We build 12 V tyre inflators and similar hand-held tools, each driven by a pinion pressed onto the motor's shaft.
We need a small permanent-magnet brushed DC motor for them, supplied as a bare unit.

1. Output: 0.06 N m at 14,700 rpm from 12 V at its terminals, drawing no more than 120 W.
2. Stall: 0.58 N m for up to one second. Our switch, fuse and leads add 0.04 ohm, and our electronics limit the current.
3. It runs either way when the leads are swapped.
4. Duty: runs of ten minutes, each followed by an equal rest, in dry air from -10 to 40 °C.
5. Our bracket has a hole for a 15.5 mm pilot standing 4.5 mm high, and two M4 screws 29 mm apart. The screws enter the motor by up to 4 mm.
6. The shaft is plain, nominally 5 mm, and ends 10.4 mm beyond the face that the motor is bolted against. The pinion loads it sideways with 30 N, 2 mm from its end. We press the pinion on ourselves, and this must not harm the motor.
7. Our leads end in push-on receptacles for 4.8 x 0.5 mm tabs to DIN 46244, and arrive at the rear. Neither lead may touch the case.
8. Room: 95 mm long and 50 mm across, over everything. Mass: 400 g at most.
9. Volume: 500,000 a year.

The maker should be an established small-motor firm with presswork, machining, casting, moulding, powder metal, winding and automated assembly, and regular suppliers of magnets, bearings, wire, heat treatment and coatings.

The designer's answer:

**What 12 V and 14,700 rpm ask of the winding**

The shaft must give 0.06 N m × 1,540 rad/s = 92 W. At 120 W in, 28 W stays behind as heat.

I choose two poles and five slots. Three slots would be simpler to wind, but the torque would dip by 1 - cos 30° = 13% between bars, against 1 - cos 18° = 5% with five.

Five coils of 12 turns make 120 conductors. I estimate the flux at 0.36 mWb, so the motor gives 120 × 0.36 / 2π = 6.9 mN m/A. With 1.3 A allowed for losses, 10 A gives 8.7 × 6.9 = 0.060 N m. The winding has about 0.067 ohm when cold, and I allow 0.026 ohm and 0.4 V for brushes and terminals. That leaves 10.7 V of back-EMF, or about 14,700 rpm.

Stalled behind the host's 0.04 ohm, the current is 11.6 / 0.133 = 87 A and the torque about 0.59 N m.

**Getting the flux round**

Two ferrite arcs, 5 mm thick and 34 mm long, face a 28 mm core across a 0.5 mm gap. They give about 0.38 T, which a 4.4 mm tooth gathers to about 1.55 T. Neodymium would give more field, but the teeth would then have to grow into the copper's room.

Half the flux returns each way through the housing. In a 1.5 mm wall over 35 mm of length that would be 0.18 mWb / 52 mm² = 3.4 T, which steel can't carry. A 2.5 mm wall throughout would, but it adds about 33 g ahead of and behind the magnets, where little flux runs. So a 1 mm steel ring is rolled round the 42 mm can, over all but the last 2.3 mm of the magnets. The two together run at about 2.1 T, close to saturation, with some relief from the can beyond the ring.

The ring's open seam lies near the middle of a magnet. At the seam's worse edge the bare wall carries about 1.5 T.

Inside the core only 2 mm of steel is left between slot and shaft. The shaft must carry flux too, so it is magnetic 420 stainless steel.

**Losing 28 W**

A closed case has about 0.012 m² of skin. At 10 W/m²K it would settle some 230 K above the air, so the motor is open. Four vents in the front face and four in the rear cover let air in. A 34 mm fan with ten straight blades, which suit both directions, throws it out through four side slots. The blades overlap the slots by 1.8 mm. How much air comes through the crowded core from the front is to be tested. The bracket lies against the front vents' face, so I ask the buyer: does it leave them open?

**Carrying the pinion**

The load acts 7.4 mm ahead of the front bearing's middle, and the bearings stand 69.4 mm apart. The front takes 30 × (1 + 7.4 / 69.4) = 33 N and the rear 3 N.

A 695 ball bearing, rated at about 1 kN, takes the front. A second one would be nearly idle at the rear. There an oil-filled bronze bush sees about 0.2 MPa at 3.8 m/s, or 0.8 MPa m/s, where such bushes bear about 1.8. Bending puts 222 N mm / 12.2 mm³ = 18 MPa into the shaft.

The shaft slides in the ball bearing with 0.01 mm of play, and two shims leave 0.3 mm of end play at the bush. The rear cover has a 7.6 mm eye, and the shaft ends flush with it. The pinion can be pressed on with the shaft backed up there, so the force bypasses both bearings. The core sits 1 mm behind the magnets' middle, so that they draw the rotor forward onto the ball bearing.

**Brushes and commutator**

Each copper-graphite brush is 4.5 x 6 mm: 10 A / 0.27 cm² = 37 A/cm², which is more than such brushes usually carry without a pause. Their maker must say before release whether they bear it for ten minutes. A coil spring behind each would have only 6.5 mm between the brush's shoulder and the carrier's wall, and would have to follow the wear. A looped phosphor bronze leaf beside the brush has more travel. I estimate 1.1 N on a new brush and 0.6 N after 3.5 mm of wear, where a post stops the leaf. A copper pigtail takes the current past it.

The five copper bars are held in phenolic by three claws each. At 15,900 rpm unloaded a bar of 0.5 g pulls outward with 0.5 g × 5.1 mm × 1,665² = 7 N. A slinger behind the commutator keeps the bush's oil off the brushes.

**Making half a million**

The can is deep drawn, pierced and tapped. A collar gives its M4 holes 2.5 mm of thread, 3.6 turns. The bearing's seat is sized after drawing and kept free of zinc. Cover, terminals, bars and leaves are stamped. The 56 core layers leave one progressive die as a locked pack.

The carrier, end insulators, fan, slinger and magnet stay are moulded in glass-filled nylon, with all their shapes open to a straight pull. The shaft is headed from wire, knurled, hardened and ground. Only the front spacer is turned from bar, because its press fit and square face need a bored ring.

Magnets, bearings, brushes, shims, rivets and balancing putty are bought.

**The way the current enters**

Two brass tabs pass through nylon shrouds in the steel cover, so no live part meets the case. Ears inside bear the pull of a plug and a staked step outside bears the push. Inside, the two pigtails are the only cables. Each is welded to its terminal before the cover goes on.

**Closing it**

The brushes must be held apart while the commutator passes between them, and a closed can would hide them. So the rotor is first set into the end cap with the brushes spread, and the can, with bearing and magnets fitted, slides over both from the front. The cover's four lugs enter notches in the rim; one is wider, so it fits one way only. Eight small lugs are staked over it. The motor can't be opened for new brushes and is replaced whole.

**Check against the brief**

Output: to be tested. A cold motor gives 0.06 N m at about 14,700 rpm and 120 W by calculation, with no margin. The 120 W limit is missed when hot: ferrite loses about 0.2% of its field per kelvin, so magnets 50 K warmer need 1.3 + 8.7 / 0.9 = 11 A, or about 130 W. The neodymium that the stall calls for loses about half as much, which still leaves 1.3 + 8.7 / 0.95 = 10.5 A, or about 126 W. Enough turns to cut this to 120 W would leave a cold motor short of 14,700 rpm, so I ask the buyer: may a hot motor draw about 126 W? Stall torque: missed over a full second. A cold winding starts at the calculated 0.59 N m, a mean that dips a little between bars, but one second of stall warms its copper by about 60 K and leaves about 0.53 N m. After a long run, copper at 100 °C adds about 0.02 ohm and leaves 0.51 N m at most. Thinner neodymium arcs of the same flux must make room for a wider core with thicker wire; its size and the brushes' heat at the higher current have to be worked out, and the magnets will cost more. The model below still lacks the new magnets, core and winding, and can't be released without them.

One second of stall: to be tested. It puts about 200 W into the brushes and warms them by an estimated 140 K. There is no cut-out, so the host's limit matters: its electronics must also switch a stall off after one second, and the motor can't be released until the buyer has confirmed that they do. On a stiff 12 V the current would reach 125 A and put an estimated 290 kA/m on magnets that bear 310 at room temperature, and less in frost. Neodymium is weakest when hot instead, and thicker wire lets more current through, so the new magnets' grade must be chosen for a stall after a long run.

Both directions: met, with brushes on the neutral line and straight blades. Ten-minute duty and temperature: to be tested, as the wire carries 13 A/mm². Brush wear is to be tested with it.

Bracket, shaft position and tabs: met, with a 15.5 mm pilot 4.5 mm high, M4 holes 29 mm apart with room behind them for 4 mm of screw, a shaft end at 10.4 mm and tabs of 4.8 x 0.5 mm. The journal is 4.99 mm, which the pinion's bore must allow for; the buyer has yet to confirm that it does. Side load: met, at 33 N on a front bearing rated at about 1 kN. Pinion pressing: met if the shaft is backed up through the eye. Whether the buyer's press can do that is an open question. Insulated leads: met by the layout, with a nylon shroud round each tab where it passes the cover, and to be checked on every motor.

Room: met, at 86 mm long and 44 mm across, where 95 and 50 are allowed. Mass: to be added up again with the new magnets, core and winding; as drawn, the motor has about 350 g by estimate. Volume: the processes are chosen for it, but cycle times and the number of tools have to be worked out to show it; not costed. No interference suppression is fitted; if the tool needs it, it goes in the host.

design.py (build123d, millimetres) builds the pieces and their assembly, and ends with product, the parts list, where each made piece names the folder of its shop programs. Its other words: bodies: what moves as one, the first standing still; joins: how the copies of a body hold; joints: a tree, each at 0 in the pose drawn; flexible: thin and springy; cables: drawn only; order: each copy with the way it comes from, and how far; show: about six seconds of the product at work; stands: false if it is held, hung or bolted down; mounted: what a wall, door or bench holds; set: formed after fitting; in_place: wound, tied or threaded where it sits; yearly: how many are made in a year; spec: the ratings, loads, sizes and flows of such a product; aside: pushed off its place meanwhile; drives: what moves each axis; tolerances: datums, sizes and fits that matter, by piece. Part 1 of 2:

FILE: design.py
"""Permanent-magnet brushed DC motor: two poles, five slots, 12 V.

Motor frame: z runs along the shaft toward its output end, z = 0 is the mounting face, y is up.
"""

import math

from build123d import *


# Can
CAN_D = 42
CAN_L = 66.5
CAN_T = 1.5
CAN_BORE = CAN_D - 2 * CAN_T
CAN_EDGE_R = 3.2
BAND_L = 3.8  # the mouth is sized a little wider, and leads the magnets in
BAND_RISE = 0.1
BAND_RAMP = 0.4
BOSS_D = 15.5  # pilot for the host's bracket or gearbox
BOSS_H = 4.5
BOSS_EDGE_R = 0.8
BOSS_ROOT_R = 0.5
RELIEF_D = 19.5  # sunk round the boss, so that its root clears the bracket
RELIEF_DEEP = 0.25
RELIEF_RAMP = 0.6
SEAT_LEAD_R = 1.5  # lead-in of the bearing seat
SEAT_CORNER_R = 0.2
SEAT_STOCK = 0.04  # left by the last draw for the sizing punch
LIP_D = 9
MOUNT_PCD = 29  # 775 frame mounting face: two M4 at 29
MOUNT_D = 4
MOUNT_PITCH = 0.7
COLLAR_D = 5.5  # all the collar that the hole's own metal gives: 2.5 of thread, which bears a grade 4.8 screw's proof load
COLLAR_H = 1
VENT_PCD = 29
VENT_W = 4.8
VENT_ARC = 29  # between the centres of its ends
VENT_ANGLES = [55, 125, 235, 305]
DIMPLE_PCD = 32
DIMPLE_D = 3
DIMPLE_DEEP = 0.5
SLOT_L = 20
SLOT_W = 8
SLOT_Z = -49.2
SLOT_COUNT = 4
NOTCH_W = 3
KEY_NOTCH_W = 4  # lets the end cap in one way only
NOTCHES = {45: NOTCH_W, 135: NOTCH_W, 225: NOTCH_W, 315: KEY_NOTCH_W}  # angle: width
WINDOW = 3.4  # takes the flux ring's dent
STAY_HOLE = 2.5  # for the magnet stay's pegs, under the flux ring
STAY_HOLE_Z = (-14, -28)
STAKE_W = 3  # lugs split from the rim over the cover
STAKE_IN = 0.6
STAKE_ASIDE = 13  # degrees to each side of a notch

# Flux ring
RING_T = 1
RING_L = 35
RING_Z = -4.2
RING_GAP = 25  # degrees of open seam
RING_SEAM = 72.5
RING_FREE = 5  # degrees by which it is rolled tighter than it sits: it hugs the can at 70 MPa
DENT = 2.8
DENT_FLOOR = (1.6, 0.6)
DENT_FLOOR_BACK = 0.4  # it falls toward its rear edge
DENT_DEEP = 0.7
DENT_Z = -8
DENT_ANGLES = [0, 180]

# Field
MAGNET_T = 5
MAGNET_L = 34
MAGNET_ARC = 135
MAGNET_Z = -7.5
MAGNET_CHAMFER = 0.6
GLUE_GAP = 0.03
STAY_T = 1.5  # a stay sets the magnets' depth and angle, in place of stops lanced in the can's wall
STAY_L = 26
STAY_HEAD_L = 2.5
STAY_HEAD_ARC = 75
STAY_PLAY = 0.1
STAY_PEG_H = 1.2
SPRING_WIRE = 1.2
SPRING_LEG = 18
SPRING_Z = -19  # centre of its bow
SPRING_FREE = 12  # degrees by which the legs stand apart when free: 5 N on each magnet

# Shaft and bearings
SHAFT_D = 5
SHAFT_PLAY = 0.01  # the journal slides in the inner ring, so a push on the shaft goes to the shims and not to the bearing's seat
JOURNAL_D = SHAFT_D - SHAFT_PLAY
SHAFT_L = 82
SHAFT_TIP_Z = 10.4
SHAFT_END_R = 0.9
KNURL_D = 5.1  # over a straight knurl that bites into the core
KNURL_REAR_D = 5.05  # its crests are ground down under hub and slinger
KNURL_RAMP = 0.3
BEARING_D = 13  # ball bearing 695 ZZ C3, 5 x 13 x 4
BEARING_W = 4
BEARING_PRESS = 0.015  # seat sized to N6 and kept free of zinc: tight on the smallest ring; thrust only drives the ring onto the lip
SEAT_D = BEARING_D - BEARING_PRESS
BEARING_INNER_D = 7.6
BEARING_RACE_D = 11
BEARING_CHAMFER = 0.2
BALL_D = 2  # the row of balls is drawn as one ring
BALL_PCD = 9.1
BALL_PLAY = 0.04
SHIELD_GAP = 0.1
SHIELD_SUNK = 0.3
BEARING_Z = BOSS_H - CAN_T - BEARING_W
BUSH_D = 12  # sintered bush
BUSH_L = 4
BUSH_SUNK = 2.1  # behind the cover's inner face
BUSH_CHAMFER = 0.3
BUSH_PLAY = 0.03
BUSH_PRESS = 0.02  # before the cover's zinc, which tightens it; more would close the bore on the journal
BUSH_SEAT_D = BUSH_D - BUSH_PRESS  # sized after the last draw
LEAD_IN = 0.3
EDGE_BREAK = 0.2
SPACER_D = 7.5  # bears on the inner race only
SPACER_L = 2
SPACER_BORE = 4.95  # tight on the smallest journal, also when warm: it alone takes the rotor's forward thrust

# Core
TEETH = 5
TOOTH_ANGLE = 360 / TEETH
AIR_GAP = 0.5
CORE_D = CAN_BORE - 2 * MAGNET_T - 2 * AIR_GAP
CORE_BORE = 5.02
CORE_Z = -25.5  # its middle, a little behind the magnets' middle, so that they draw it onto the ball bearing
LAMINATIONS = 56  # the die gauges the strip and parts the pack at 28 +-0.25, whatever the count
LAMINATION_T = 0.5
CORE_L = LAMINATIONS * LAMINATION_T
TOOTH_W = 4.4
SHOE_BORE = 25.4
SHOE_GAP = 2.4
SHOE_ROOT_R = 1.5
SLOT_FOOT_R = 1.1
CORNER_R = 0.3
INTERLOCK_PCD = 19
INTERLOCK_D = 2
INTERLOCK_H = 0.2
INTERLOCK_PRESS = 0.02  # the die's opening is this much wider than its punch
INSULATOR_T = 0.8
INSULATOR_PROUD = 0.3  # covers the liners' ends, and leads the wire past the corners of the slot's mouth
INSULATOR_EDGE_R = 0.6
INSULATOR_HUB_D = 13.6
INSULATOR_D = 27.6
INSULATOR_SHOE_BORE = 25.2  # lets the wedges pass
INSULATOR_BORE = 5.04
SLEEVE_D = 6.7
SLEEVE_L = 8.2  # ends 0.3 short of the spacer and 0.6 short of the hub: these gaps take up the pack's tolerance
SLEEVE_ROOT_R = 0.3
SLEEVE_NOTCH_W = 1.4  # takes a lug of the hub, and so times the bars to the slots
SLEEVE_NOTCH_L = 1.3
PEG_D = 1.65  # stands in the foot of each liner
PEG_L = 2
SLOT_FOOT_CENTRE = (TOOTH_W / 2 + SLOT_FOOT_R) / math.sin(math.radians(TOOTH_ANGLE / 2))
DRAFT = 0.5

# Slot liners and wedges of polyester film
LINER_T = 0.25
LINER_OPEN = 3  # between its edges, under the shoes
WEDGE_T = 0.35
WEDGE_W = 6
WEDGE_R = 5

# Winding: 12 turns of 0.7 mm wire a coil, in four columns of three
WIRE_D = 0.7
ENAMEL = 0.015
WIRE_PITCH = 0.77
COIL_COLUMNS = 4
COIL_LAYERS = 3
COIL_X = 3.8  # first column, beside the insulator's sleeve
COIL_Y = 7.95  # first lane, against the insulator's arm
COIL_LIFT = 0.37
WIRE_BEND_R = 0.9
COIL_CROWN = 1.2  # by which the corners grow rounder from level to level
LEAD_RUN = 2.4  # straight into the hook
LEAD_ANGLE = 37
PUTTY_H = 2.4
PUTTY_R = 1.2
PUTTY_ANGLE = 1.5 * TOOTH_ANGLE

# Commutator
COMMUTATOR_D = 11
BAR_T = 0.8
BAR_L = 8.8
BAR_GAP = 0.5
BAR_BEND_R = 0.65
CLAW_ANGLE = 50  # three claws dive into the resin, and hold each bar at both ends against 7 N at full speed
CLAW_ROOT = 0.4
CLAW_L = 1.2
CLAW_W = 2.8  # of the rear claw, and between the two that flank the hook
CLAW_ROOM = 2.6  # of resin at each end of the bars
HOOK_W = 1.6
HOOK_L = 1.4
HOOK_OPEN = 120  # degrees by which it is bent while the coils are wound
HOOK_GAP = 0.66  # as hot-staked: it flattens the wire
HOOK_Z = -50.2  # leaves 1.9 between the hooks and the last coil
HOOK_R = (COMMUTATOR_D + HOOK_GAP) / 2  # where the wire lies
HUB_Z = -48.3
HUB_L = HUB_Z - HOOK_Z + BAR_L + 2 * CLAW_ROOM
HUB_D = 10.8  # stays under the skimming tool
HUB_BORE = 5.03  # phenolic bears no more than this bite of the knurl
LUG_BORE = 5.5
LUG_D = 7.9
LUG_W = 1.3
LUG_L = 1.4
SLINGER_D = 11.4
SLINGER_T = 0.8
SLINGER_HUB_D = 7.8
SLINGER_L = 1.5
SLINGER_BORE = 5
SHIM_D = 10  # shim ring DIN 988, 5 x 10 x 0.2
SHIM_BORE = 5.06
SHIM_T = 0.2
SHIMS = 2  # leave 0.3 +-0.2 of end play at the bush, as spacer and slinger are pressed to gauge

# Fan
FAN_D = 34
FAN_BORE = 25.6
FAN_WALL = 1
FAN_TAPER = 0.1
FAN_ROOT_R = 0.25
FAN_COLLAR_L = 2.4
FAN_L = 6.7
FAN_BLADES = 10
FAN_BLADE_CUT = 1.5
FAN_KEY_W = 1.7  # stands between the insulator's shoes
FAN_KEY_L = 2

# Rear cover
COVER_T = 1.2
COVER_SUNK = 1
COVER_Z = -CAN_L + COVER_SUNK + COVER_T  # its inner face
COVER_D = 39.1
COVER_PLAY = 0.1
COVER_ROOT_R = 0.4
COVER_EYE_D = 7.6
AIR_PCD = 25
AIR_W = 4
AIR_ARC = 10
AIR_ANGLES = [66, 114, 246, 294]
POST_Y = 16
POST_D = 2.4
POST_HEAD_D = 4
POST_HEAD_H = 0.8

# Brush carrier; heights are taken from its back
CARRIER_D = 38.8
CARRIER_WALL = 1.4
CARRIER_H = 10.1
CARRIER_HOLE = 14
PEDESTAL_X = 10.8
PEDESTAL_W = 7.2
DECK_T = 2.1
POCKET_D = 4.2  # room for the rivet's anvil
CHEEK_T = 1  # the leaf's root is wedged between cheek and rib, which spares its fold
CHEEK_R = 0.7
RIB_T = 1.2
RIB_L = 3
WEAR_STOP = (-5.6, -5.8)  # catches the leaf's tip after 3.5 of wear, before the pigtail meets the bars
WEAR_STOP_D = 2
WEAR_STOP_H = 7
ELECTRODE_W = 3.4  # way in for the lower welding electrode
CHANNEL_X = (15.9, 18.3)
CHANNEL_WALL = 0.95
CHANNEL_T = 1.2
CHANNEL_W = 6.7
SHROUD_X = 15.9  # insulates the terminal where it passes the cover
SHROUD_H = 2.2
TAB_PLAY = 0.06

# Terminal: 4.8 x 0.5 tab to DIN 46244
TAB_W = 4.8
TAB_T = 0.5
TAB_X = 17.3
TAB_TIP_Z = -75.6
TAB_CORNER = 1
TAB_EYE_L = 3.3
TAB_EYE_W = 2.4
TAB_EYE_FROM_TIP = 3.9
TAB_BEND_R = 0.5
EAR_W = 6.6  # the ears stand on the shroud, and bear the pull of a plug
EAR_L = 2.4
TAB_STAKE_W = 3  # half sheared behind the shroud, and bears the push of a plug
TAB_STAKE_L = 1
TAB_STAKE_H = 0.3
PLATE_END_X = 7.3  # stands free of the pedestal, as a tag for the pigtail's weld
PLATE_CORNER = 0.6
RIVET_X = 13.7
RIVET_D = 2  # semi-tubular rivet 2 x 4
RIVET_HOLE = 2.1
RIVET_HEAD_D = 3.6
RIVET_HEAD_H = 0.6
RIVET_BORE = 1.4
RIVET_BORE_DEEP = 0.8
RIVET_ROLL_D = 3
RIVET_ROLL_H = 0.5

# Brush arm and brush
ARM_T = 0.2
ARM_BEND_R = 0.6
ARM_FOOT_X = 16.4
ARM_NECK_W = 2.4
ARM_ROOT_Y = 4.4
ARM_ELBOW_X = 16.6
ARM_WRIST_X = 13.4
ARM_LOOP_R = 1.4
ARM_TIP_X = 6.2
ARM_DROP = 0.9  # from the foot to the leaf's edge
ARM_W = 6.6
# The leaf has 7.4 of travel: 1.1 N (40 kPa, 390 MPa in the elbow) on a new brush, and 0.6 N (22 kPa) after 3.5 of wear
ARM_FREE = 15  # degrees of preload at both elbow and wrist
CLASP_W = 3.5  # two flaps, turned out of the window, spring against the brush's neck
CLASP_L = 1.1
CLASP_R = 0.4
CLASP_SLIT = 0.3
CLASP_PRESS = 0.08
BRUSH_W = 4.5
BRUSH_H = 6
BRUSH_L = 6
BRUSH_NECK_W = 3
BRUSH_NECK_H = 4
BRUSH_NECK_L = 2
PIGTAIL_D = 1.3  # copper braid of 1 mm2, which takes the current past the arm
PIGTAIL_Y = 10.3  # where it is tamped into the brush's flank
PIGTAIL_WELD_X = 8.8  # in the middle of the terminal's tag

# Worked out from the sizes above
KNURL_FROM = HUB_Z - HUB_L - SLINGER_L - SHAFT_TIP_Z
KNURL_STEP = CORE_Z - CORE_L / 2 - INSULATOR_T - SHAFT_TIP_Z
KNURL_TO = CORE_Z + CORE_L / 2 + INSULATOR_T - SHAFT_TIP_Z
DECK_Z = COVER_Z + CARRIER_H
PLATE_Z = DECK_Z + ARM_T + TAB_T  # top of the terminal's plate
BRUSH_Z = DECK_Z - ARM_DROP - ARM_W / 2
ARM_PAD_Y = COMMUTATOR_D / 2 + BRUSH_L + ARM_T / 2
CLASP_X = (BRUSH_NECK_W - CLASP_PRESS + ARM_T) / 2
RIVET_GRIP = TAB_T + ARM_T + DECK_T
SPRING_ANGLE = (180 - MAGNET_ARC) / 2 - math.degrees(math.asin(SPRING_WIRE / (CAN_BORE - SPRING_WIRE)))
SPRING_X = (CAN_BORE - SPRING_WIRE) / 2 * math.cos(math.radians(SPRING_ANGLE))
SPRING_BOW_R = (CAN_BORE - SPRING_WIRE) / 2 * math.sin(math.radians(SPRING_ANGLE))
AXIS_HEIGHT = CAN_D / 2 + RING_T

UP = (Align.CENTER, Align.CENTER, Align.MIN)
DOWN = (Align.CENTER, Align.CENTER, Align.MAX)


def radial(radius, angle):
    return Vector(radius, 0).rotate(Axis.Z, angle)


def wall_plane(angle, radius, z):
    """Tangent to a cylinder: x runs round it, y along the shaft, z outward."""
    return Plane(radial(radius, angle) + (0, 0, z), x_dir=radial(1, angle + 90), z_dir=radial(1, angle))


def half_section(corners):
    """A half section to be revolved, from corners (radius, z) or (radius, z, fillet)."""
    with BuildSketch(Plane.XZ) as sketch:
        with BuildLine():
            Polyline(*[corner[:2] for corner in corners], close=True)
        make_face()
        for corner in corners:
            if len(corner) == 3:
                fillet(sketch.vertices().sort_by_distance(corner[:2])[0], corner[2])
    return sketch.sketch


def sector(inner, outer, middle, arc):
    with BuildSketch(Plane.XY.rotated((0, 0, middle - 180))) as sketch:
        with BuildLine():
            first = CenterArc((0, 0), inner, 180 - arc / 2, arc)
            second = CenterArc((0, 0), outer, 180 - arc / 2, arc)
            Line(first @ 0, second @ 0)
            Line(first @ 1, second @ 1)
        make_face()
    return sketch.sketch


def curved_slots(pcd, width, arc, angles):
    with BuildSketch() as sketch:
        for angle in angles:
            with BuildLine(mode=Mode.PRIVATE) as middle:
                CenterArc((0, 0), pcd / 2, angle - arc / 2, arc)
            SlotArc(middle.edge(), width)
    return sketch.sketch


def bent_strip(corners, radii, thickness, plane=Plane.XY):
    """The section of a strip, from the corners and radii of its middle line."""
    with BuildSketch(plane) as sketch:
        with BuildLine():
            FilletPolyline(*corners, radius=radii)
        trace(line_width=thickness)
    return sketch.sketch


def plain_ring(outer, bore, length):
    with BuildPart() as ring:
        with BuildSketch():
            Circle(outer / 2)
            Circle(bore / 2, mode=Mode.SUBTRACT)
        extrude(amount=length)
    return ring.part


def drawn_cup(length=CAN_L, seat_d=SEAT_D):
    """The can as it leaves the last draw, before it is pierced."""
    outer, inner, seat, band = CAN_D / 2, CAN_BORE / 2, seat_d / 2, BAND_L - CAN_L
    with BuildPart() as cup:
        revolve(half_section([
            (0, BOSS_H), (BOSS_D / 2, BOSS_H, BOSS_EDGE_R), (BOSS_D / 2, -RELIEF_DEEP, BOSS_ROOT_R),
            (RELIEF_D / 2 - RELIEF_RAMP, -RELIEF_DEEP), (RELIEF_D / 2, 0), (outer, 0, CAN_EDGE_R),
            (outer, band + BAND_RAMP), (outer + BAND_RISE, band), (outer + BAND_RISE, -length),
            (inner + BAND_RISE, -length), (inner + BAND_RISE, band), (inner, band + BAND_RAMP),
            (inner, -CAN_T, CAN_EDGE_R - CAN_T), (seat, -CAN_T, SEAT_LEAD_R),
            (seat, BOSS_H - CAN_T, SEAT_CORNER_R), (0, BOSS_H - CAN_T)]), Axis.Z)
        ball = (DIMPLE_D**2 / 4 + DIMPLE_DEEP**2) / (2 * DIMPLE_DEEP)
        for y in (DIMPLE_PCD / 2, -DIMPLE_PCD / 2):
            with Locations((0, y, -CAN_T)):
                Cone(DIMPLE_D / 4, DIMPLE_D / 2 - DIMPLE_DEEP / 2, DIMPLE_DEEP, align=DOWN)
            with Locations(Location((0, y, ball - DIMPLE_DEEP), (90, 0, 0))):
                Sphere(ball, mode=Mode.SUBTRACT)
        with Locations((0, 0, -CAN_T)), PolarLocations(MOUNT_PCD / 2, 2):
            Cylinder(COLLAR_D / 2, COLLAR_H, align=DOWN)
    return cup.part


def pierced_can():
    with BuildPart() as can:
        add(drawn_cup())
        Cylinder(LIP_D / 2, BOSS_H, align=UP, mode=Mode.SUBTRACT)
        with PolarLocations(MOUNT_PCD / 2, 2):
            Cylinder(MOUNT_D / 2, CAN_T + COLLAR_H, align=DOWN, mode=Mode.SUBTRACT)
        extrude(curved_slots(VENT_PCD, VENT_W, VENT_ARC, VENT_ANGLES), amount=-CAN_T, mode=Mode.SUBTRACT)
        with BuildSketch(*[wall_plane(k * 360 / SLOT_COUNT, CAN_D / 4, SLOT_Z) for k in range(SLOT_COUNT)]):
            SlotOverall(SLOT_L, SLOT_W)
        with BuildSketch(*[wall_plane(angle, CAN_D / 4, DENT_Z) for angle in DENT_ANGLES]):
            Rectangle(WINDOW, WINDOW)
        with BuildSketch(*[wall_plane(0, CAN_D / 4, z) for z in STAY_HOLE_Z]):
            Circle(STAY_HOLE / 2)
        for angle, width in NOTCHES.items():
            with BuildSketch(wall_plane(angle, CAN_D / 4, COVER_Z)):
                Rectangle(width, 2 * (COVER_T + COVER_SUNK), align=(Align.CENTER, Align.MAX))
        extrude(amount=CAN_D / 2, mode=Mode.SUBTRACT)
    return can.part


def make_can():
    """As staked over the rear cover."""
    mouth, stake_arc = CAN_BORE / 2 + BAND_RISE, math.degrees(2 * STAKE_W / CAN_BORE)
    with BuildPart() as can:
        add(pierced_can())
        for angle in [notch + side * STAKE_ASIDE for notch in NOTCHES for side in (1, -1)]:
            extrude(Pos(Z=-CAN_L) * sector(mouth - STAKE_IN, mouth, angle, stake_arc), amount=COVER_SUNK, dir=(0, 0, 1))
            extrude(Pos(Z=-CAN_L) * sector(mouth + LEAD_IN, mouth + LEAD_IN + STAKE_IN, angle, stake_arc), amount=COVER_SUNK, dir=(0, 0, 1), mode=Mode.SUBTRACT)
    return can.part


def rolled_ring():
    with BuildPart() as ring:
        extrude(sector(CAN_D / 2, CAN_D / 2 + RING_T, RING_SEAM + 180, 360 - RING_GAP), amount=RING_L, dir=(0, 0, -1))
    return ring.part


def make_flux_ring():
    """Carries the flux that the can's wall can't. The dents are struck into the can's windows."""
    with BuildPart() as ring:
        add(rolled_ring())
        for angle in DENT_ANGLES:
            for radius, mode in ((CAN_D / 2, Mode.ADD), (CAN_D / 2 + RING_T, Mode.SUBTRACT)):
                with BuildSketch(wall_plane(angle, radius, DENT_Z - RING_Z)):
                    Rectangle(DENT, DENT)
                with BuildSketch(wall_plane(angle, radius - DENT_DEEP, DENT_Z - RING_Z - DENT_FLOOR_BACK)):
                    Rectangle(*DENT_FLOOR)
                loft(mode=mode)
    return ring.part


def make_magnet():
    with BuildPart() as magnet:
        extrude(sector(CAN_BORE / 2 - MAGNET_T, CAN_BORE / 2 - GLUE_GAP, 0, MAGNET_ARC), amount=MAGNET_L, dir=(0, 0, -1))
        chamfer(magnet.edges().filter_by(GeomType.CIRCLE).group_by(SortBy.RADIUS)[0], MAGNET_CHAMFER)
    return magnet.part


def make_magnet_stay():
    """A tee, pegged into the can's wall at +x. The magnets' ends stand on its head at z = 0, and their edges on its shank."""
    inner, outer = CAN_BORE / 2 - STAY_T, CAN_BORE / 2 - GLUE_GAP
    with BuildPart() as stay:
        extrude(sector(inner, outer, 0, 180 - MAGNET_ARC), amount=STAY_L, dir=(0, 0, -1))
        chamfer(stay.edges().filter_by(GeomType.LINE).group_by(Axis.Z)[0], 2 * LEAD_IN)
        extrude(sector(inner, outer, 0, STAY_HEAD_ARC), amount=STAY_HEAD_L, dir=(0, 0, 1))
        with BuildSketch(*[wall_plane(0, CAN_BORE / 2 - STAY_T / 2, z - MAGNET_Z) for z in STAY_HOLE_Z]):
            Circle((STAY_HOLE - STAY_PLAY) / 2)
        extrude(amount=STAY_T / 2 + STAY_PEG_H)
        chamfer(stay.edges().group_by(Axis.X)[-1], LEAD_IN)
    return stay.part


def make_magnet_spring():
    """A hairpin that drives both magnets round onto the stay."""
    with BuildPart() as spring:
        with BuildLine(Plane.YZ) as path:
            Line((SPRING_BOW_R, -SPRING_LEG), (SPRING_BOW_R, 0))
            CenterArc((0, 0), SPRING_BOW_R, 0, 180)
            Line((-SPRING_BOW_R, 0), (-SPRING_BOW_R, -SPRING_LEG))
        with BuildSketch(Plane.XY.offset(-SPRING_LEG)), Locations((0, SPRING_BOW_R)):
            Circle(SPRING_WIRE / 2)
        sweep(path=path.line)
    return spring.part


def make_bearing_outer():
    """Outer ring with its two shields and its balls."""
    outer, race, shield = BEARING_D / 2, BEARING_RACE_D / 2, BEARING_INNER_D / 2 + SHIELD_GAP
    with BuildPart() as ring:
        revolve(half_section([
            (outer, 0, BEARING_CHAMFER), (outer, BEARING_W, BEARING_CHAMFER), (race, BEARING_W), (race, BEARING_W - SHIELD_SUNK),
            (shield, BEARING_W - SHIELD_SUNK), (shield, SHIELD_SUNK), (race, SHIELD_SUNK), (race, 0)]), Axis.Z)
        with Locations((0, 0, BEARING_W / 2)):
            Torus(BALL_PCD / 2, BALL_D / 2)
    return ring.part


def make_bearing_inner():
    with BuildPart() as ring:
        add(plain_ring(BEARING_INNER_D, SHAFT_D, BEARING_W))
        chamfer(ring.edges().filter_by(GeomType.CIRCLE).group_by(SortBy.RADIUS)[0], BEARING_CHAMFER)
        with Locations((0, 0, BEARING_W / 2)):
            Torus(BALL_PCD / 2, BALL_D / 2 + BALL_PLAY, mode=Mode.SUBTRACT)
    return ring.part


def make_bush():
    with BuildPart() as bush:
        add(plain_ring(BUSH_D, JOURNAL_D + BUSH_PLAY, BUSH_L))
        chamfer(bush.edges().filter_by(GeomType.CIRCLE), BUSH_CHAMFER)
    return bush.part


def make_shaft():
    """The output tip is at z = 0. The knurl is drawn smooth over its crests"""
    plain, knurl, rear = JOURNAL_D / 2, KNURL_D / 2, KNURL_REAR_D / 2
    with BuildPart() as shaft:
        revolve(half_section([
            (0, 0), (plain, 0, SHAFT_END_R), (plain, KNURL_TO), (knurl, KNURL_TO - KNURL_RAMP), (knurl, KNURL_STEP + KNURL_RAMP),
            (rear, KNURL_STEP), (rear, KNURL_FROM + KNURL_RAMP), (plain, KNURL_FROM), (plain, -SHAFT_L, SHAFT_END_R), (0, -SHAFT_L)]), Axis.Z)
    return shaft.part


def make_spacer():
    with BuildPart() as spacer:
        add(plain_ring(SPACER_D, SPACER_BORE, SPACER_L))
        chamfer(spacer.edges().filter_by(GeomType.CIRCLE), EDGE_BREAK)
    return spacer.part


def winding_slot():
    """One slot of the core, centred on +x and open to the outside."""
    half, shoe = TOOTH_ANGLE / 2, SHOE_BORE / 2
    apex = TOOTH_W / 2 / math.sin(math.radians(half))
    with BuildSketch() as slot:
        Polygon((apex, 0), radial(CORE_D, -half) + (apex, 0), radial(CORE_D, half) + (apex, 0), align=None)
        Circle(shoe, mode=Mode.INTERSECT)
        fillet(slot.vertices().sort_by(Axis.X)[0], SLOT_FOOT_R)
        by_y = slot.vertices().sort_by(Axis.Y)
        fillet([by_y[0], by_y[-1]], SHOE_ROOT_R)
        with Locations((CORE_D / 2, 0)):
            Rectangle(CORE_D - SHOE_BORE + 1, SHOE_GAP)
        fillet([v for v in slot.vertices() if abs(abs(v.Y) - SHOE_GAP / 2) < 1e-6 and v.X < shoe], CORNER_R)
    return slot.sketch


def blanked_lamination():
    with BuildPart() as lamination:
        with BuildSketch():
            Circle(CORE_D / 2)
            Circle(CORE_BORE / 2, mode=Mode.SUBTRACT)
            with PolarLocations(0, TEETH):
                add(winding_slot(), mode=Mode.SUBTRACT)
        extrude(amount=LAMINATION_T)
    return lamination.part


def make_lamination():
    """Half-sheared pegs lock it into the lamination that was blanked before it."""
    with BuildPart() as lamination:
        add(blanked_lamination())
        with PolarLocations(INTERLOCK_PCD / 2, TEETH, TOOTH_ANGLE / 2):
            Cylinder((INTERLOCK_D + INTERLOCK_PRESS) / 2, LAMINATION_T + INTERLOCK_H, align=UP)
            Cylinder(INTERLOCK_D / 2, INTERLOCK_H, align=UP, mode=Mode.SUBTRACT)
    return lamination.part


def make_end_lamination():
    """The first of a pack. Its pegs are punched out, so that it parts from the pack before."""
    with BuildPart() as lamination:
        add(blanked_lamination())
        with PolarLocations(INTERLOCK_PCD / 2, TEETH, TOOTH_ANGLE / 2):
            Hole(INTERLOCK_D / 2)
    return lamination.part


def liner_corners():
    """The liner's middle line in the slot at +x, and its radii: from under one shoe round the slot's foot to the other shoe."""
    half, reach = math.radians(TOOTH_ANGLE / 2), (SHOE_BORE - LINER_T) / 2
    flank = (TOOTH_W + LINER_T) / 2
    shoulder = radial(reach, math.degrees(half - math.asin(flank / reach)))
    edge = radial(reach, math.degrees(math.asin(LINER_OPEN / 2 / reach)))
    corners = [(edge.X, -edge.Y), (shoulder.X, -shoulder.Y), (flank / math.sin(half), 0), (shoulder.X, shoulder.Y), (edge.X, edge.Y)]
    return corners, [radius - LINER_T / 2 for radius in (SHOE_ROOT_R, SLOT_FOOT_R, SHOE_ROOT_R)]


def make_slot_liner():
    """Covers the slot's foot, both flanks and the shoes' undersides, between the two insulators."""
    with BuildPart() as liner:
        extrude(bent_strip(*liner_corners(), LINER_T), amount=CORE_L, dir=(0, 0, 1))
    return liner.part


def wedge_corners():
    """The wedge's middle line, with a wing under each of the liner's flaps, and its radius."""
    shoulder, edge = (Vector(corner) for corner in liner_corners()[0][-2:])
    slope = (edge.X - shoulder.X) / (shoulder.Y - edge.Y)
    crown = edge.X + slope * edge.Y - (LINER_T + WEDGE_T) / 2 * math.hypot(1, slope)
    wing = crown - slope * WEDGE_W / 2
    return [(wing, -WEDGE_W / 2), (crown, 0), (wing, WEDGE_W / 2)], [WEDGE_R]


def make_slot_wedge():
    """Pushed in over the coils; it shuts the slot's mouth."""
    with BuildPart() as wedge:
        extrude(bent_strip(*wedge_corners(), WEDGE_T), amount=CORE_L + 2 * INSULATOR_T, dir=(0, 0, 1))
    return wedge.part


def make_insulator():
    """Covers one end of the core and the shaft beside it."""
    arm = TOOTH_W + 2 * INSULATOR_PROUD
    with BuildPart() as insulator:
        with BuildSketch():
            Circle(INSULATOR_D / 2)
            Circle(INSULATOR_SHOE_BORE / 2, mode=Mode.SUBTRACT)
            with PolarLocations(CORE_D / 2, TEETH):
                Rectangle(CORE_D / 4, SHOE_GAP - 2 * INSULATOR_PROUD, mode=Mode.SUBTRACT)
            Circle(INSULATOR_HUB_D / 2)
        extrude(amount=INSULATOR_T)
        with BuildSketch(*[wall_plane((k + 0.5) * TOOTH_ANGLE, SHAFT_D / 2, 0) for k in range(TEETH)]) as arms:
            Rectangle(arm, INSULATOR_T, align=(Align.CENTER, Align.MIN))
            fillet(arms.vertices().group_by(Axis.Y)[-1], INSULATOR_EDGE_R)
        extrude(amount=(SHOE_BORE - SHAFT_D) / 2)
        taper = SLEEVE_L * math.tan(math.radians(DRAFT)) / 2
        Cone(SLEEVE_D / 2 + taper, SLEEVE_D / 2 - taper, SLEEVE_L, align=UP)
        fillet([e for e in insulator.edges().filter_by(GeomType.CIRCLE).filter_by_position(Axis.Z, INSULATOR_T, INSULATOR_T) if e.radius < SLEEVE_D / 2 + LEAD_IN], SLEEVE_ROOT_R)
        with PolarLocations(SLOT_FOOT_CENTRE, TEETH):
            Cone(PEG_D / 2 - LEAD_IN / 2, PEG_D / 2, PEG_L, align=DOWN)
        Cone(INSULATOR_BORE / 2, INSULATOR_BORE / 2 + taper, SLEEVE_L, align=UP, mode=Mode.SUBTRACT)
        with Locations((0, 0, SLEEVE_L)), PolarLocations(SLEEVE_D / 2, TEETH, TOOTH_ANGLE / 2):
            Box(SLEEVE_D / 2, SLEEVE_NOTCH_W, SLEEVE_NOTCH_L, align=DOWN, mode=Mode.SUBTRACT)
    return insulator.part


def coil_corners(level):
    """The wire's corners and their radii, from hook to hook, round the two teeth beside +x.

    The core's middle is at z = 0. The columns spiral inward and outward in turn, so that both
    leads come out on top. A coil of a higher level is wound later and crosses over its neighbours.
    """
    half = TOOTH_ANGLE / 2

    def corner(column, lane, side, layer, end):
        z = CORE_L / 2 + INSULATOR_T + COIL_LIFT + (level * COIL_LAYERS + layer) * WIRE_PITCH
        return Vector(COIL_X + column * WIRE_PITCH, side * (COIL_Y + lane * WIRE_PITCH), end * z), WIRE_BEND_R + level * COIL_CROWN + layer * WIRE_PITCH

    turns = []
    for column in range(COIL_COLUMNS):
        inward = column % 2 == 0
        for layer in range(COIL_LAYERS)[:: -1 if inward else 1]:
            turns += [corner(column, layer + inward, -1, layer, 1), corner(column, layer, 1, layer, 1),
                      corner(column, layer, 1, layer, -1), corner(column, layer + (not inward), -1, layer, -1)]
    turns = turns[:-2]

    def lead(side, last, run):
        z = HOOK_Z - CORE_Z
        hook = radial(HOOK_R, side * half) + (0, 0, z)
        return [(Vector(last.X, last.Y, z), WIRE_BEND_R), (hook + radial(run, side * (LEAD_ANGLE + 90)), WIRE_BEND_R), (hook, 0)]

    first_run = (radial(HOOK_R, half).X - COIL_X) / math.sin(math.radians(LEAD_ANGLE))
    return lead(-1, turns[0][0], first_run)[::-1] + turns + lead(1, turns[-1][0], LEAD_RUN)


def wound_coil(level):
    points, radii = zip(*coil_corners(level))
    with BuildPart() as coil:
        with BuildLine() as path:
            FilletPolyline(*points, radius=radii[1:-1])
        with BuildSketch(Plane(points[0], z_dir=points[1] - points[0])):
            Circle(WIRE_D / 2 + ENAMEL)
        sweep(path=path.wire())
    return coil.part


def make_inner_coil():
    return wound_coil(0)


def make_middle_coil():
    return wound_coil(1)


def make_outer_coil():
    return wound_coil(2)


def make_putty():
    """Lies on one tooth between the coils' ends, and balances the longer coils opposite."""
    edge = COIL_X + (COIL_COLUMNS - 1) * WIRE_PITCH + WIRE_D / 2
    with BuildPart() as putty:
        with BuildSketch() as base:
            Circle(SHOE_BORE / 2 - INSULATOR_PROUD)
            with PolarLocations(edge, 2, -TOOTH_ANGLE / 2, 2 * TOOTH_ANGLE):
                Rectangle(CORE_D, CORE_D, align=(Align.MAX, Align.CENTER), mode=Mode.SUBTRACT)
            Rectangle(CORE_D, CORE_D, align=(Align.MAX, Align.CENTER), mode=Mode.SUBTRACT)
            fillet(base.vertices(), PUTTY_R)
        extrude(amount=PUTTY_H)
        fillet(putty.edges().group_by(Axis.Z)[-1], PUTTY_R - CORNER_R)
    return putty.part


def bar_gaps(first=0):
    """The five slits between the bars."""
    with BuildSketch() as gaps:
        with PolarLocations(SHAFT_D / 2, TEETH, first):
            Rectangle(COMMUTATOR_D, BAR_GAP, align=(Align.MIN, Align.CENTER))
    return gaps.sketch


def claw_section(way, length=CLAW_L):
    """From the bar's middle to a claw's tip; way is 1 at the front and -1 at the rear."""
    radius, middle = COMMUTATOR_D / 2 - BAR_T / 2, -CLAW_ROOM - BAR_L / 2
    root, tip = middle + way * (BAR_L / 2 + CLAW_ROOT), radial(length, CLAW_ANGLE)
    return bent_strip([(radius, middle), (radius, root), (radius - tip.Y, root + way * tip.X)], BAR_BEND_R + BAR_T / 2, BAR_T, Plane.XZ)


def hook_section(angle, gap, length=HOOK_L):
    """From the bar's middle to the hook's tip. It is bent by angle round the wire at z = 0, and keeps its length."""
    radius, bend = COMMUTATOR_D / 2 - BAR_T / 2, (gap + BAR_T) / 2
    leg = math.pi * (HOOK_GAP + BAR_T) / 2 + length - bend * math.radians(angle)
    with BuildSketch(Plane.XZ) as sketch:
        with BuildLine():
            Line((radius, -CLAW_ROOM - BAR_L / 2), (radius, 0))
            fold = JernArc((radius, 0), (0, 1), bend, -angle)
            Line(fold @ 1, fold @ 1 + (fold % 1) * leg)
        trace(line_width=BAR_T)
    return sketch.sketch


def bar_strip(section, width):
    """A section swung round the commutator's axis, and cut to a width about +x."""
    with BuildPart() as strip:
        revolve(section.rotate(Axis.Z, -TOOTH_ANGLE / 2), Axis.Z, TOOTH_ANGLE)
        Box(2 * COMMUTATOR_D, width, CAN_L, mode=Mode.INTERSECT)
    return strip.part


def bent_bar(angle, gap):
    """One bar about +x, with its claws, and its hook bent by angle."""
    outer, rear = COMMUTATOR_D / 2, -CLAW_ROOM - BAR_L
    with BuildPart() as bar:
        add(bar_strip(claw_section(1), COMMUTATOR_D))
        Box(2 * COMMUTATOR_D, CLAW_W, CAN_L, mode=Mode.SUBTRACT)
        add(bar_strip(half_section([(outer - BAR_T, -CLAW_ROOM), (outer, -CLAW_ROOM), (outer, rear), (outer - BAR_T, rear)]), COMMUTATOR_D))
        extrude(bar_gaps(TOOTH_ANGLE / 2), amount=rear, mode=Mode.SUBTRACT)
        add(bar_strip(claw_section(-1), CLAW_W))
        add(bar_strip(hook_section(angle, gap), HOOK_W))
    return bar.part


def open_bar():
    """The bar as it is moulded in and wound: its hook stands open to the rear, and nothing lies across its mouth."""
    return bent_bar(HOOK_OPEN, 2 * BAR_BEND_R)


def make_bar():
    """As hot-staked, with its hook shut on the coils' ends."""
    return bent_bar(180, HOOK_GAP)


def make_hub():
    """Phenolic, moulded under the five bars and over their claws. Its front face is at z = 0."""
    bore, seat, outer, lean = HUB_BORE / 2, COMMUTATOR_D / 2 - BAR_T, HUB_D / 2, CLAW_ROOM * math.tan(math.radians(2 * DRAFT))
    hook = HOOK_Z - HUB_Z
    with BuildPart() as hub:
        revolve(half_section([
            (bore + EDGE_BREAK, 0), (seat, 0), (seat, hook), (outer - lean, hook), (outer, hook - CLAW_ROOM), (outer, CLAW_ROOM - HUB_L),
            (outer - lean, -HUB_L), (bore + EDGE_BREAK, -HUB_L), (bore, EDGE_BREAK - HUB_L), (bore, -EDGE_BREAK)]), Axis.Z)
        with Locations((0, 0, hook)), PolarLocations(0, TEETH, TOOTH_ANGLE / 2):
            add(open_bar(), mode=Mode.SUBTRACT)
        with BuildSketch(Plane.XY.offset(hook - CLAW_ROOM)):
            add(bar_gaps())
            Circle(seat, mode=Mode.SUBTRACT)
        extrude(amount=-HUB_L, mode=Mode.SUBTRACT)
        with BuildSketch():
            with PolarLocations(LUG_D / 2, TEETH, TOOTH_ANGLE / 2):
                Rectangle(LUG_D / 2, LUG_W)
            Circle(LUG_D / 2, mode=Mode.INTERSECT)
            Circle(LUG_BORE / 2, mode=Mode.SUBTRACT)
        extrude(amount=LUG_L)
    return hub.part


def make_fan():
    """Straight blades, for either direction. The collar stands on the insulator's shoes at z = 0."""
    inner, outer, plate = FAN_BORE / 2, FAN_D / 2, FAN_COLLAR_L + FAN_WALL
    with BuildPart() as fan:
        revolve(half_section([
            (inner, 0), (inner + FAN_WALL, 0), (inner + FAN_WALL + FAN_TAPER, FAN_COLLAR_L, FAN_ROOT_R), (outer, FAN_COLLAR_L),
            (outer, plate), (inner - FAN_TAPER, plate)]), Axis.Z)
        with BuildSketch(Plane.XY.offset(plate)), PolarLocations((inner + outer - FAN_TAPER) / 2, FAN_BLADES):
            Rectangle(outer - inner - 2 * FAN_ROOT_R - FAN_TAPER, FAN_WALL)
        extrude(amount=FAN_L - plate, taper=2 * DRAFT)
        fillet(fan.edges().filter_by(GeomType.LINE).filter_by_position(Axis.Z, plate, plate), FAN_ROOT_R - FAN_TAPER / 2)
        revolve(half_section([(outer, FAN_L - FAN_BLADE_CUT), (outer, FAN_L), (outer - FAN_BLADE_CUT, FAN_L)]), Axis.Z, mode=Mode.SUBTRACT)
        key = math.degrees(FAN_KEY_W / (inner + FAN_WALL))
        for k in range(TEETH):
            extrude(sector(inner, inner + FAN_WALL, k * TOOTH_ANGLE, key), amount=FAN_KEY_L, dir=(0, 0, -1))
    return fan.part


def make_slinger():
    """Throws the bush's oil off before it reaches the bars; the thrust washers bear on its hub."""
    bore, hub, rim = SLINGER_BORE / 2, SLINGER_HUB_D / 2, SLINGER_D / 2
    with BuildPart() as slinger:
        revolve(half_section([
            (bore + LEAD_IN, 0), (rim, 0), (rim, -SLINGER_T), (hub, -SLINGER_T, CORNER_R), (hub, -SLINGER_L),
            (bore, -SLINGER_L), (bore, -LEAD_IN)]), Axis.Z)
    return slinger.part


def make_thrust_washer():
    return plain_ring(SHIM_D, SHIM_BORE, SHIM_T)


def drawn_cover(radius, seat_d=BUSH_SEAT_D):
    """The cover before it is trimmed and pierced. Its inner face is at z = 0."""
    seat, floor = seat_d / 2, -BUSH_SUNK - BUSH_L
    with BuildPart() as cover:
        revolve(half_section([
            (0, floor), (seat, floor, SEAT_CORNER_R), (seat, 0, COVER_ROOT_R + COVER_T), (radius, 0), (radius, -COVER_T),
            (seat + COVER_T, -COVER_T, COVER_ROOT_R), (seat + COVER_T, floor - COVER_T, SEAT_CORNER_R + COVER_T), (0, floor - COVER_T)]), Axis.Z)
    return cover.part


def cover_outline():
    with BuildSketch() as outline:
        Circle(COVER_D / 2)
        for angle, width in NOTCHES.items():
            with PolarLocations(CAN_D / 4, 1, angle):
                Rectangle(CAN_D / 2, width - COVER_PLAY)
        with PolarLocations(SHROUD_X - COVER_PLAY, 2):
            RectangleRounded(CAN_D / 4, PEDESTAL_W + 2 * COVER_PLAY, COVER_T / 2, align=(Align.MIN, Align.CENTER), mode=Mode.SUBTRACT)
    return outline.sketch


def make_rear_cover():
    """Four lugs lie in the can's notches and hold the brushes in line with the magnets' middles."""
    with BuildPart() as cover:
        add(drawn_cover(CAN_D))
        extrude(cover_outline(), amount=-CAN_D, mode=Mode.INTERSECT)
        with BuildSketch():
            Circle(COVER_EYE_D / 2)
            add(curved_slots(AIR_PCD, AIR_W, AIR_ARC, AIR_ANGLES))
            with Locations((0, POST_Y), (0, -POST_Y)):
                Circle((POST_D + COVER_PLAY) / 2)
        extrude(amount=-BUSH_SUNK - BUSH_L - COVER_T, mode=Mode.SUBTRACT)
    return cover.part


def leaf_seat():
    """Cheek, rib and wear stop for the leaf at +x. The draft of cheek and rib pinches it toward its lower edge."""
    rib_h = CARRIER_H - ARM_DROP
    lean = (rib_h - ARM_W) * math.tan(math.radians(DRAFT))
    with BuildPart() as seat:
        with BuildSketch(), Locations((PEDESTAL_X, 0)):
            Rectangle(CHEEK_T, ARM_ROOT_Y - ARM_T / 2 + lean, align=(Align.MIN, Align.MAX))
        extrude(amount=CARRIER_H, taper=DRAFT)
        fillet(seat.edges().filter_by(Axis.X).group_by(Axis.Z)[-1].sort_by(Axis.Y)[0], CHEEK_R)
        with BuildSketch(), Locations((PLATE_END_X, -ARM_ROOT_Y - ARM_T / 2 + lean)):
            Rectangle(RIB_T, RIB_L, align=(Align.MIN, Align.MAX))
        extrude(amount=rib_h, taper=DRAFT)
        chamfer(seat.edges().filter_by(Axis.X).filter_by_position(Axis.Z, rib_h, rib_h).sort_by(Axis.Y)[-1], LEAD_IN)
        with BuildSketch(), Locations(WEAR_STOP):
            Circle(WEAR_STOP_D / 2)
        extrude(amount=WEAR_STOP_H, taper=DRAFT)
    return seat.part


def moulded_carrier(post_length):
    """The carrier with plain posts. Its back is at z = 0."""
    outer, lean = CARRIER_D / 2, CARRIER_H * math.tan(math.radians(2 * DRAFT))
    with BuildPart() as carrier:
        revolve(half_section([
            (CARRIER_HOLE / 2, 0), (outer, 0), (outer - lean, CARRIER_H, CORNER_R), (outer - CARRIER_WALL + lean, CARRIER_H),
            (outer - CARRIER_WALL, CARRIER_WALL, CARRIER_WALL / 2), (CARRIER_HOLE / 2, CARRIER_WALL)]), Axis.Z)
        with BuildSketch(), PolarLocations(PEDESTAL_X, 2):
            Rectangle(outer - CARRIER_WALL / 2 - PEDESTAL_X, PEDESTAL_W, align=(Align.MIN, Align.CENTER))
        extrude(amount=CARRIER_H, taper=DRAFT)
        with BuildSketch(), PolarLocations(CHANNEL_X[0], 2):
            Rectangle(CHANNEL_X[1] - CHANNEL_X[0], CHANNEL_W + 2 * CHANNEL_WALL, align=(Align.MIN, Align.CENTER))
        extrude(amount=CARRIER_H, taper=DRAFT)
        with PolarLocations(0, 2):
            add(leaf_seat())
        with BuildSketch():
            with PolarLocations(SHROUD_X, 2):
                Rectangle(outer, PEDESTAL_W, align=(Align.MIN, Align.CENTER))
            Circle(outer, mode=Mode.INTERSECT)
        extrude(amount=SHROUD_H, dir=(0, 0, -1))
        with Locations((0, POST_Y), (0, -POST_Y)):
            Cylinder(POST_D / 2, post_length, align=DOWN)
        extrude(curved_slots(AIR_PCD, AIR_W, AIR_ARC, AIR_ANGLES), amount=CARRIER_WALL, mode=Mode.SUBTRACT)
        with BuildSketch():
            SlotOverall(2 * PIGTAIL_WELD_X + ELECTRODE_W, ELECTRODE_W)
        extrude(amount=CARRIER_WALL, mode=Mode.SUBTRACT)
        with BuildSketch(), PolarLocations(RIVET_X, 2):
            Circle(POCKET_D / 2)
        extrude(amount=CARRIER_H - DECK_T, taper=DRAFT, mode=Mode.SUBTRACT)
        with PolarLocations(RIVET_X, 2):
            Cylinder(RIVET_HOLE / 2, CARRIER_H, align=UP, mode=Mode.SUBTRACT)
        # Each terminal comes down a wide channel, and a funnel leads its tab through the shroud
        with BuildSketch(), PolarLocations(TAB_X, 2):
            Rectangle(CHANNEL_T, CHANNEL_W)
        extrude(amount=CARRIER_H, taper=-DRAFT, mode=Mode.SUBTRACT)
        slot = (TAB_T + TAB_PLAY) / 2
        for x in (TAB_X, -TAB_X):
            extrude(half_section([
                (x - slot - EDGE_BREAK, 0), (x - slot, -2 * LEAD_IN), (x - slot, -SHROUD_H),
                (x + slot, -SHROUD_H), (x + slot, -2 * LEAD_IN), (x + slot + EDGE_BREAK, 0)]),
                amount=(TAB_W + TAB_PLAY) / 2, both=True, mode=Mode.SUBTRACT)
    return carrier.part


def make_carrier():
    """The posts are hot-staked behind the cover."""
    with BuildPart() as carrier:
        add(moulded_carrier(COVER_T))
        with Locations((0, POST_Y, -COVER_T), (0, -POST_Y, -COVER_T)):
            Cylinder(POST_HEAD_D / 2, POST_HEAD_H, align=DOWN)
        fillet(carrier.edges().filter_by(GeomType.CIRCLE).filter_by_position(Axis.Z, -SHROUD_H + 0.1, -COVER_T - 0.1), POST_HEAD_H - CORNER_R)
    return carrier.part


def stamped_terminal():
    """The top of its plate is at z = 0, and the rivet on the z axis."""
    tab, end, tip = TAB_X - RIVET_X, PLATE_END_X - RIVET_X, TAB_TIP_Z - PLATE_Z
    with BuildPart() as terminal:
        extrude(half_section([
            (end, 0), (tab + TAB_T / 2, 0, TAB_BEND_R + TAB_T), (tab + TAB_T / 2, tip), (tab - TAB_T / 2, tip),
            (tab - TAB_T / 2, -TAB_T, TAB_BEND_R), (end, -TAB_T)]), amount=TAB_W / 2, both=True)
        chamfer(terminal.edges().filter_by(Axis.X).group_by(Axis.Z)[0], TAB_CORNER)
        chamfer(terminal.edges().filter_by(Axis.Z).group_by(Axis.X)[0], PLATE_CORNER)
        Hole(RIVET_HOLE / 2)
        with BuildSketch(wall_plane(0, tab, tip + TAB_EYE_FROM_TIP)):
            SlotOverall(TAB_EYE_L, TAB_EYE_W, rotation=90)
        extrude(amount=TAB_T, both=True, mode=Mode.SUBTRACT)
        with Locations((tab, 0, COVER_Z - PLATE_Z)):
            Box(TAB_T, EAR_W, EAR_L, align=UP)
    return terminal.part


def make_terminal():
    """As staked behind the carrier's shroud."""
    tab, shroud = TAB_X - RIVET_X, COVER_Z - SHROUD_H - PLATE_Z
    with BuildPart() as terminal:
        add(stamped_terminal())
        for side, mode in ((1, Mode.ADD), (-1, Mode.SUBTRACT)):
            with Locations((tab + (side * TAB_T + TAB_STAKE_H) / 2, 0, shroud)):
                Box(TAB_STAKE_H, TAB_STAKE_W, TAB_STAKE_L, align=DOWN, mode=mode)
    return terminal.part


def leaf_corners():
    """The leaf's middle line: root, elbow, wrist and tip."""
    return [(PLATE_END_X, -ARM_ROOT_Y), (ARM_ELBOW_X, -ARM_ROOT_Y), (ARM_WRIST_X, -ARM_PAD_Y), (-ARM_TIP_X, -ARM_PAD_Y)]

def make_brush_arm():
    """A leaf on edge, in a loop from the terminal at +x to the brush at -y. The foot's underside is at z = 0."""
    middle, bend = BRUSH_Z - DECK_Z, CLASP_R + ARM_T / 2
    fold = [(0, ARM_T / 2), (-ARM_ROOT_Y, ARM_T / 2), (-ARM_ROOT_Y, -ARM_DROP)]
    with BuildPart() as arm:
        extrude(bent_strip(leaf_corners(), ARM_LOOP_R + ARM_T / 2, ARM_T, Plane.XY.offset(-ARM_DROP)), amount=ARM_W, dir=(0, 0, -1))
        extrude(bent_strip(fold, ARM_BEND_R + ARM_T / 2, ARM_T, Plane.YZ.offset(PLATE_END_X)), amount=ARM_NECK_W, dir=(1, 0, 0))
        with BuildSketch(), Locations((PLATE_END_X, 0)):
            Rectangle(ARM_FOOT_X - PLATE_END_X, TAB_W, align=(Align.MIN, Align.CENTER))
        extrude(amount=ARM_T)
        with Locations((RIVET_X, 0)):
            Cylinder(RIVET_HOLE / 2, ARM_T, align=UP, mode=Mode.SUBTRACT)
        window = CLASP_X + bend + CLASP_SLIT
        with BuildSketch(wall_plane(-90, ARM_PAD_Y, middle)):
            Rectangle(2 * window, CLASP_W + 2 * CLASP_SLIT)
        extrude(amount=ARM_T, both=True, mode=Mode.SUBTRACT)
        for side in (1, -1):
            clasp = [(side * window, -ARM_PAD_Y), (side * CLASP_X, -ARM_PAD_Y), (side * CLASP_X, -ARM_PAD_Y - bend - CLASP_L)]
            extrude(bent_strip(clasp, bend, ARM_T, Plane.XY.offset(middle)), amount=CLASP_W / 2, both=True)
    return arm.part


def make_brush():
    """Stands along -y, bedded to the commutator. Its shoulder bears on the leaf, and its neck is pushed between the clasps."""
    shoulder = COMMUTATOR_D / 2 + BRUSH_L
    with BuildPart() as brush:
        with BuildSketch():
            Rectangle(BRUSH_W, shoulder, align=(Align.CENTER, Align.MAX))
            Circle(COMMUTATOR_D / 2, mode=Mode.SUBTRACT)
        extrude(amount=BRUSH_H / 2, both=True)
        with BuildSketch(wall_plane(-90, shoulder, 0)):
            Rectangle(BRUSH_NECK_W, BRUSH_NECK_H)
        extrude(amount=BRUSH_NECK_L)
        chamfer(brush.faces().sort_by(Axis.Y)[0].edges(), EDGE_BREAK)
    return brush.part


def make_rivet():
    """As set. The head's underside is at z = 0."""
    shank, end = RIVET_D / 2, -RIVET_GRIP - RIVET_ROLL_H
    with BuildPart() as rivet:
        revolve(half_section([
            (0, RIVET_HEAD_H), (RIVET_HEAD_D / 2, RIVET_HEAD_H, RIVET_ROLL_H), (RIVET_HEAD_D / 2, 0), (shank, 0), (shank, -RIVET_GRIP),
            (RIVET_ROLL_D / 2, -RIVET_GRIP), (RIVET_ROLL_D / 2, end, CORNER_R), (RIVET_BORE / 2, end, CORNER_R),
            (RIVET_BORE / 2, end + RIVET_BORE_DEEP), (0, end + RIVET_BORE_DEEP)]), Axis.Z)
    return rivet.part


if __name__ == "__main__":
    motor = Plane((0, 0, AXIS_HEIGHT), x_dir=(0, 1, 0), z_dir=(1, 0, 0)).location

    def at(z, angle=0):
        return motor * Pos(Z=z) * Rot(Z=angle)

    flip = Rot(X=180)
    core_front, core_back, hub_back = CORE_Z + CORE_L / 2, CORE_Z - CORE_L / 2, HUB_Z - HUB_L
    magnet, lamination, insulator, bar = make_magnet(), make_lamination(), make_insulator(), make_bar()
    inner_coil, middle_coil, putty = make_inner_coil(), make_middle_coil(), make_putty()
    terminal, brush_arm, brush, rivet = make_terminal(), make_brush_arm(), make_brush(), make_rivet()
    liner, wedge, washer, sides = make_slot_liner(), make_slot_wedge(), make_thrust_washer(), (0, 180)
    assembly = Compound(children=[
        at(0) * make_can(),  # Can-1
        at(RING_Z) * make_flux_ring(),  # Flux ring-1
        *[at(MAGNET_Z, side + 90) * magnet for side in sides],  # Magnet
        at(MAGNET_Z) * make_magnet_stay(),  # Magnet stay-1
        at(SPRING_Z) * Pos(X=-SPRING_X) * make_magnet_spring(),  # Magnet spring-1
        at(BEARING_Z) * make_bearing_outer(),  # Bearing outer ring-1
        at(BEARING_Z) * make_bearing_inner(),  # Bearing inner ring-1
        at(SHAFT_TIP_Z) * make_shaft(),  # Shaft-1
        *[at(core_back + k * LAMINATION_T) * lamination for k in range(LAMINATIONS - 1)],  # Lamination
        at(core_front - LAMINATION_T) * make_end_lamination(),  # End lamination-1
        *[at(core_back, k * TOOTH_ANGLE) * liner for k in range(TEETH)],  # Slot liner
        *[at(core_back - INSULATOR_T, k * TOOTH_ANGLE) * wedge for k in range(TEETH)],  # Slot wedge
        at(core_front) * insulator,  # End insulator-1
        at(core_back) * flip * insulator,  # End insulator-2
        *[at(CORE_Z, k * TOOTH_ANGLE) * inner_coil for k in (0, 2)],  # Inner coil
        *[at(CORE_Z, k * TOOTH_ANGLE) * middle_coil for k in (1, 3)],  # Middle coil
        at(CORE_Z, 4 * TOOTH_ANGLE) * make_outer_coil(),  # Outer coil-1
        at(core_front + INSULATOR_T, PUTTY_ANGLE) * putty,  # Balancing putty-1
        at(core_back - INSULATOR_T, PUTTY_ANGLE) * flip * putty,  # Balancing putty-2
        at(HUB_Z) * make_hub(),  # Commutator hub-1
        *[at(HOOK_Z, (k + 0.5) * TOOTH_ANGLE) * bar for k in range(TEETH)],  # Commutator bar
        at(core_back - INSULATOR_T) * flip * make_fan(),  # Fan-1
        at(BEARING_Z - SPACER_L) * make_spacer(),  # Spacer-1
        at(hub_back) * make_slinger(),  # Oil slinger-1
        *[at(hub_back - SLINGER_L - (k + 1) * SHIM_T) * washer for k in range(SHIMS)],  # Thrust washer
        at(COVER_Z) * make_rear_cover(),  # Rear cover-1
        at(COVER_Z - BUSH_SUNK - BUSH_L) * make_bush(),  # Rear bush-1
        at(COVER_Z) * make_carrier(),  # Brush carrier-1
        *[at(PLATE_Z, side) * Pos(X=RIVET_X) * terminal for side in sides],  # Terminal
        *[at(DECK_Z, side) * brush_arm for side in sides],  # Brush arm
        *[at(BRUSH_Z, side) * brush for side in sides],  # Brush
        *[at(PLATE_Z, side) * Pos(X=RIVET_X) * rivet for side in sides],  # Rivet
    ])


def copies(piece, count):
    return [f"{piece}-{k + 1}" for k in range(count)]


def pigtail(side):
    """From the brush's flank in a slack bow over the leaf's root to the terminal's tag; side is 1 or -1."""
    brush = [BRUSH_Z + BRUSH_H / 2 - PIGTAIL_D, side * BRUSH_W / 2, AXIS_HEIGHT - side * PIGTAIL_Y]
    bow = [PLATE_Z + PIGTAIL_D / 2, side * PIGTAIL_WELD_X, AXIS_HEIGHT - side * ARM_ROOT_Y]
    weld = [PLATE_Z + PIGTAIL_D / 2, side * PIGTAIL_WELD_X, AXIS_HEIGHT]
    return {"d": PIGTAIL_D, "finish": "copper", "through": [["stator", brush, [0.6, side, 0]], ["stator", bow, [0, 0, side]], ["stator", weld, [0, 0, side]]]}


FRONT, REAR = [1, 0, 0], [-1, 0, 0]
CORE = [*copies("Lamination", LAMINATIONS - 1), "End lamination-1"]
BARS, WASHERS = copies("Commutator bar", TEETH), copies("Thrust washer", SHIMS)
LINERS, WEDGES = copies("Slot liner", TEETH), copies("Slot wedge", TEETH)
COILS = ["Inner coil-1", "Middle coil-1", "Inner coil-2", "Middle coil-2", "Outer coil-1"]  # in their order round the core

product = {
    "name": "Brushed DC motor",
    "yearly": 500000,
    "pieces": {
        "Can": {"folder": "can", "material": "steel DC01", "finish": "zinc steel", "set": True},
        "Flux ring": {"folder": "flux_ring", "material": "galvanised steel DX51D", "finish": "galvanised steel", "set": True},
        # Y30H-2 bears 310 kA/m; the armature puts 210 at 86 A and 290 at 125 A on a magnet's edge
        "Magnet": {"bought": "ferrite arc magnet Y30H-2, 39 x 29 x 34, 135 degrees", "material": "ferrite", "finish": "dark grey ceramic", "grams": 33},
        "Magnet stay": {"folder": "magnet_stay", "material": "PA6-GF30 V0", "finish": "black plastic"},
        "Magnet spring": {"folder": "magnet_spring", "material": "spring steel", "finish": "blackened steel", "flexible": True},
        "Bearing outer ring": {"bought": "BEARING 695"},
        "Bearing inner ring": {"bought": "BEARING 695"},
        "Shaft": {"folder": "shaft", "material": "stainless steel 420", "finish": "stainless steel"},
        "Lamination": {"folder": "lamination", "material": "electrical steel M400-50A", "finish": "steel"},
        "End lamination": {"folder": "end_lamination", "material": "electrical steel M400-50A", "finish": "steel"},
        "Slot liner": {"folder": "slot_liner", "material": "PET", "finish": "white plastic"},
        "Slot wedge": {"folder": "slot_wedge", "material": "PET", "finish": "white plastic"},
        "End insulator": {"folder": "end_insulator", "material": "PA6-GF30 V0", "finish": "#d8d4c0 plastic"},
        "Inner coil": {"folder": "inner_coil", "material": "copper", "finish": "copper", "flexible": True},
        "Middle coil": {"folder": "middle_coil", "material": "copper", "finish": "copper", "flexible": True},
        "Outer coil": {"folder": "outer_coil", "material": "copper", "finish": "copper", "flexible": True},
        "Balancing putty": {"bought": "filled epoxy resin balancing putty", "material": "epoxy resin", "finish": "#3f6fa8 plastic", "grams": 0.1},
        "Commutator hub": {"folder": "commutator_hub", "material": "bakelite", "finish": "#2b2220 plastic"},
        "Commutator bar": {"folder": "commutator_bar", "material": "copper", "finish": "copper", "set": True},
        "Fan": {"folder": "fan", "material": "PA6-GF30 V0", "finish": "#d8d4c0 plastic"},
        "Spacer": {"folder": "spacer", "material": "brass C360", "finish": "brass"},
        "Oil slinger": {"folder": "oil_slinger", "material": "PA6-GF30 V0", "finish": "black plastic"},
        "Thrust washer": {"bought": "shim ring 5 x 10 x 0.2, steel, DIN 988", "material": "steel strip, cold rolled", "finish": "steel", "grams": 0.092},
        "Rear cover": {"folder": "rear_cover", "material": "steel DC01", "finish": "zinc steel"},
        "Rear bush": {"bought": "sintered bronze motor bush 5 x 12 x 4", "material": "sintered bronze SINT-A50, oil-soaked", "finish": "bronze", "grams": 2.5},
        "Brush carrier": {"folder": "brush_carrier", "material": "PA6-GF30 V0", "finish": "#b9b8a8 plastic", "set": True},
        "Terminal": {"folder": "terminal", "material": "brass C260", "finish": "brass", "set": True},
        "Brush arm": {"folder": "brush_arm", "material": "phosphor bronze", "finish": "phosphor bronze", "flexible": True},
        "Brush": {"bought": "carbon brush 4.5 x 6 x 8, copper graphite, with pigtail", "material": "copper graphite", "finish": "dark grey graphite", "grams": 0.7},
        "Rivet": {"bought": "steel rivet 2 x 4 with hollow tip, rolled over", "material": "zinc steel", "finish": "zinc steel", "grams": 0.109, "set": True},
    },
    # The thrust washers lie loose on the shaft, and turn with it only as far as friction takes them
    "bodies": {
        "stator": ["Can-1"],
        "rotor": ["Shaft-1", "Bearing inner ring-1", *CORE, *LINERS, *WEDGES, *copies("End insulator", 2), *COILS, "Commutator hub-1", *BARS,
                  *copies("Balancing putty", 2), "Fan-1", "Spacer-1", "Oil slinger-1", *WASHERS],
    },
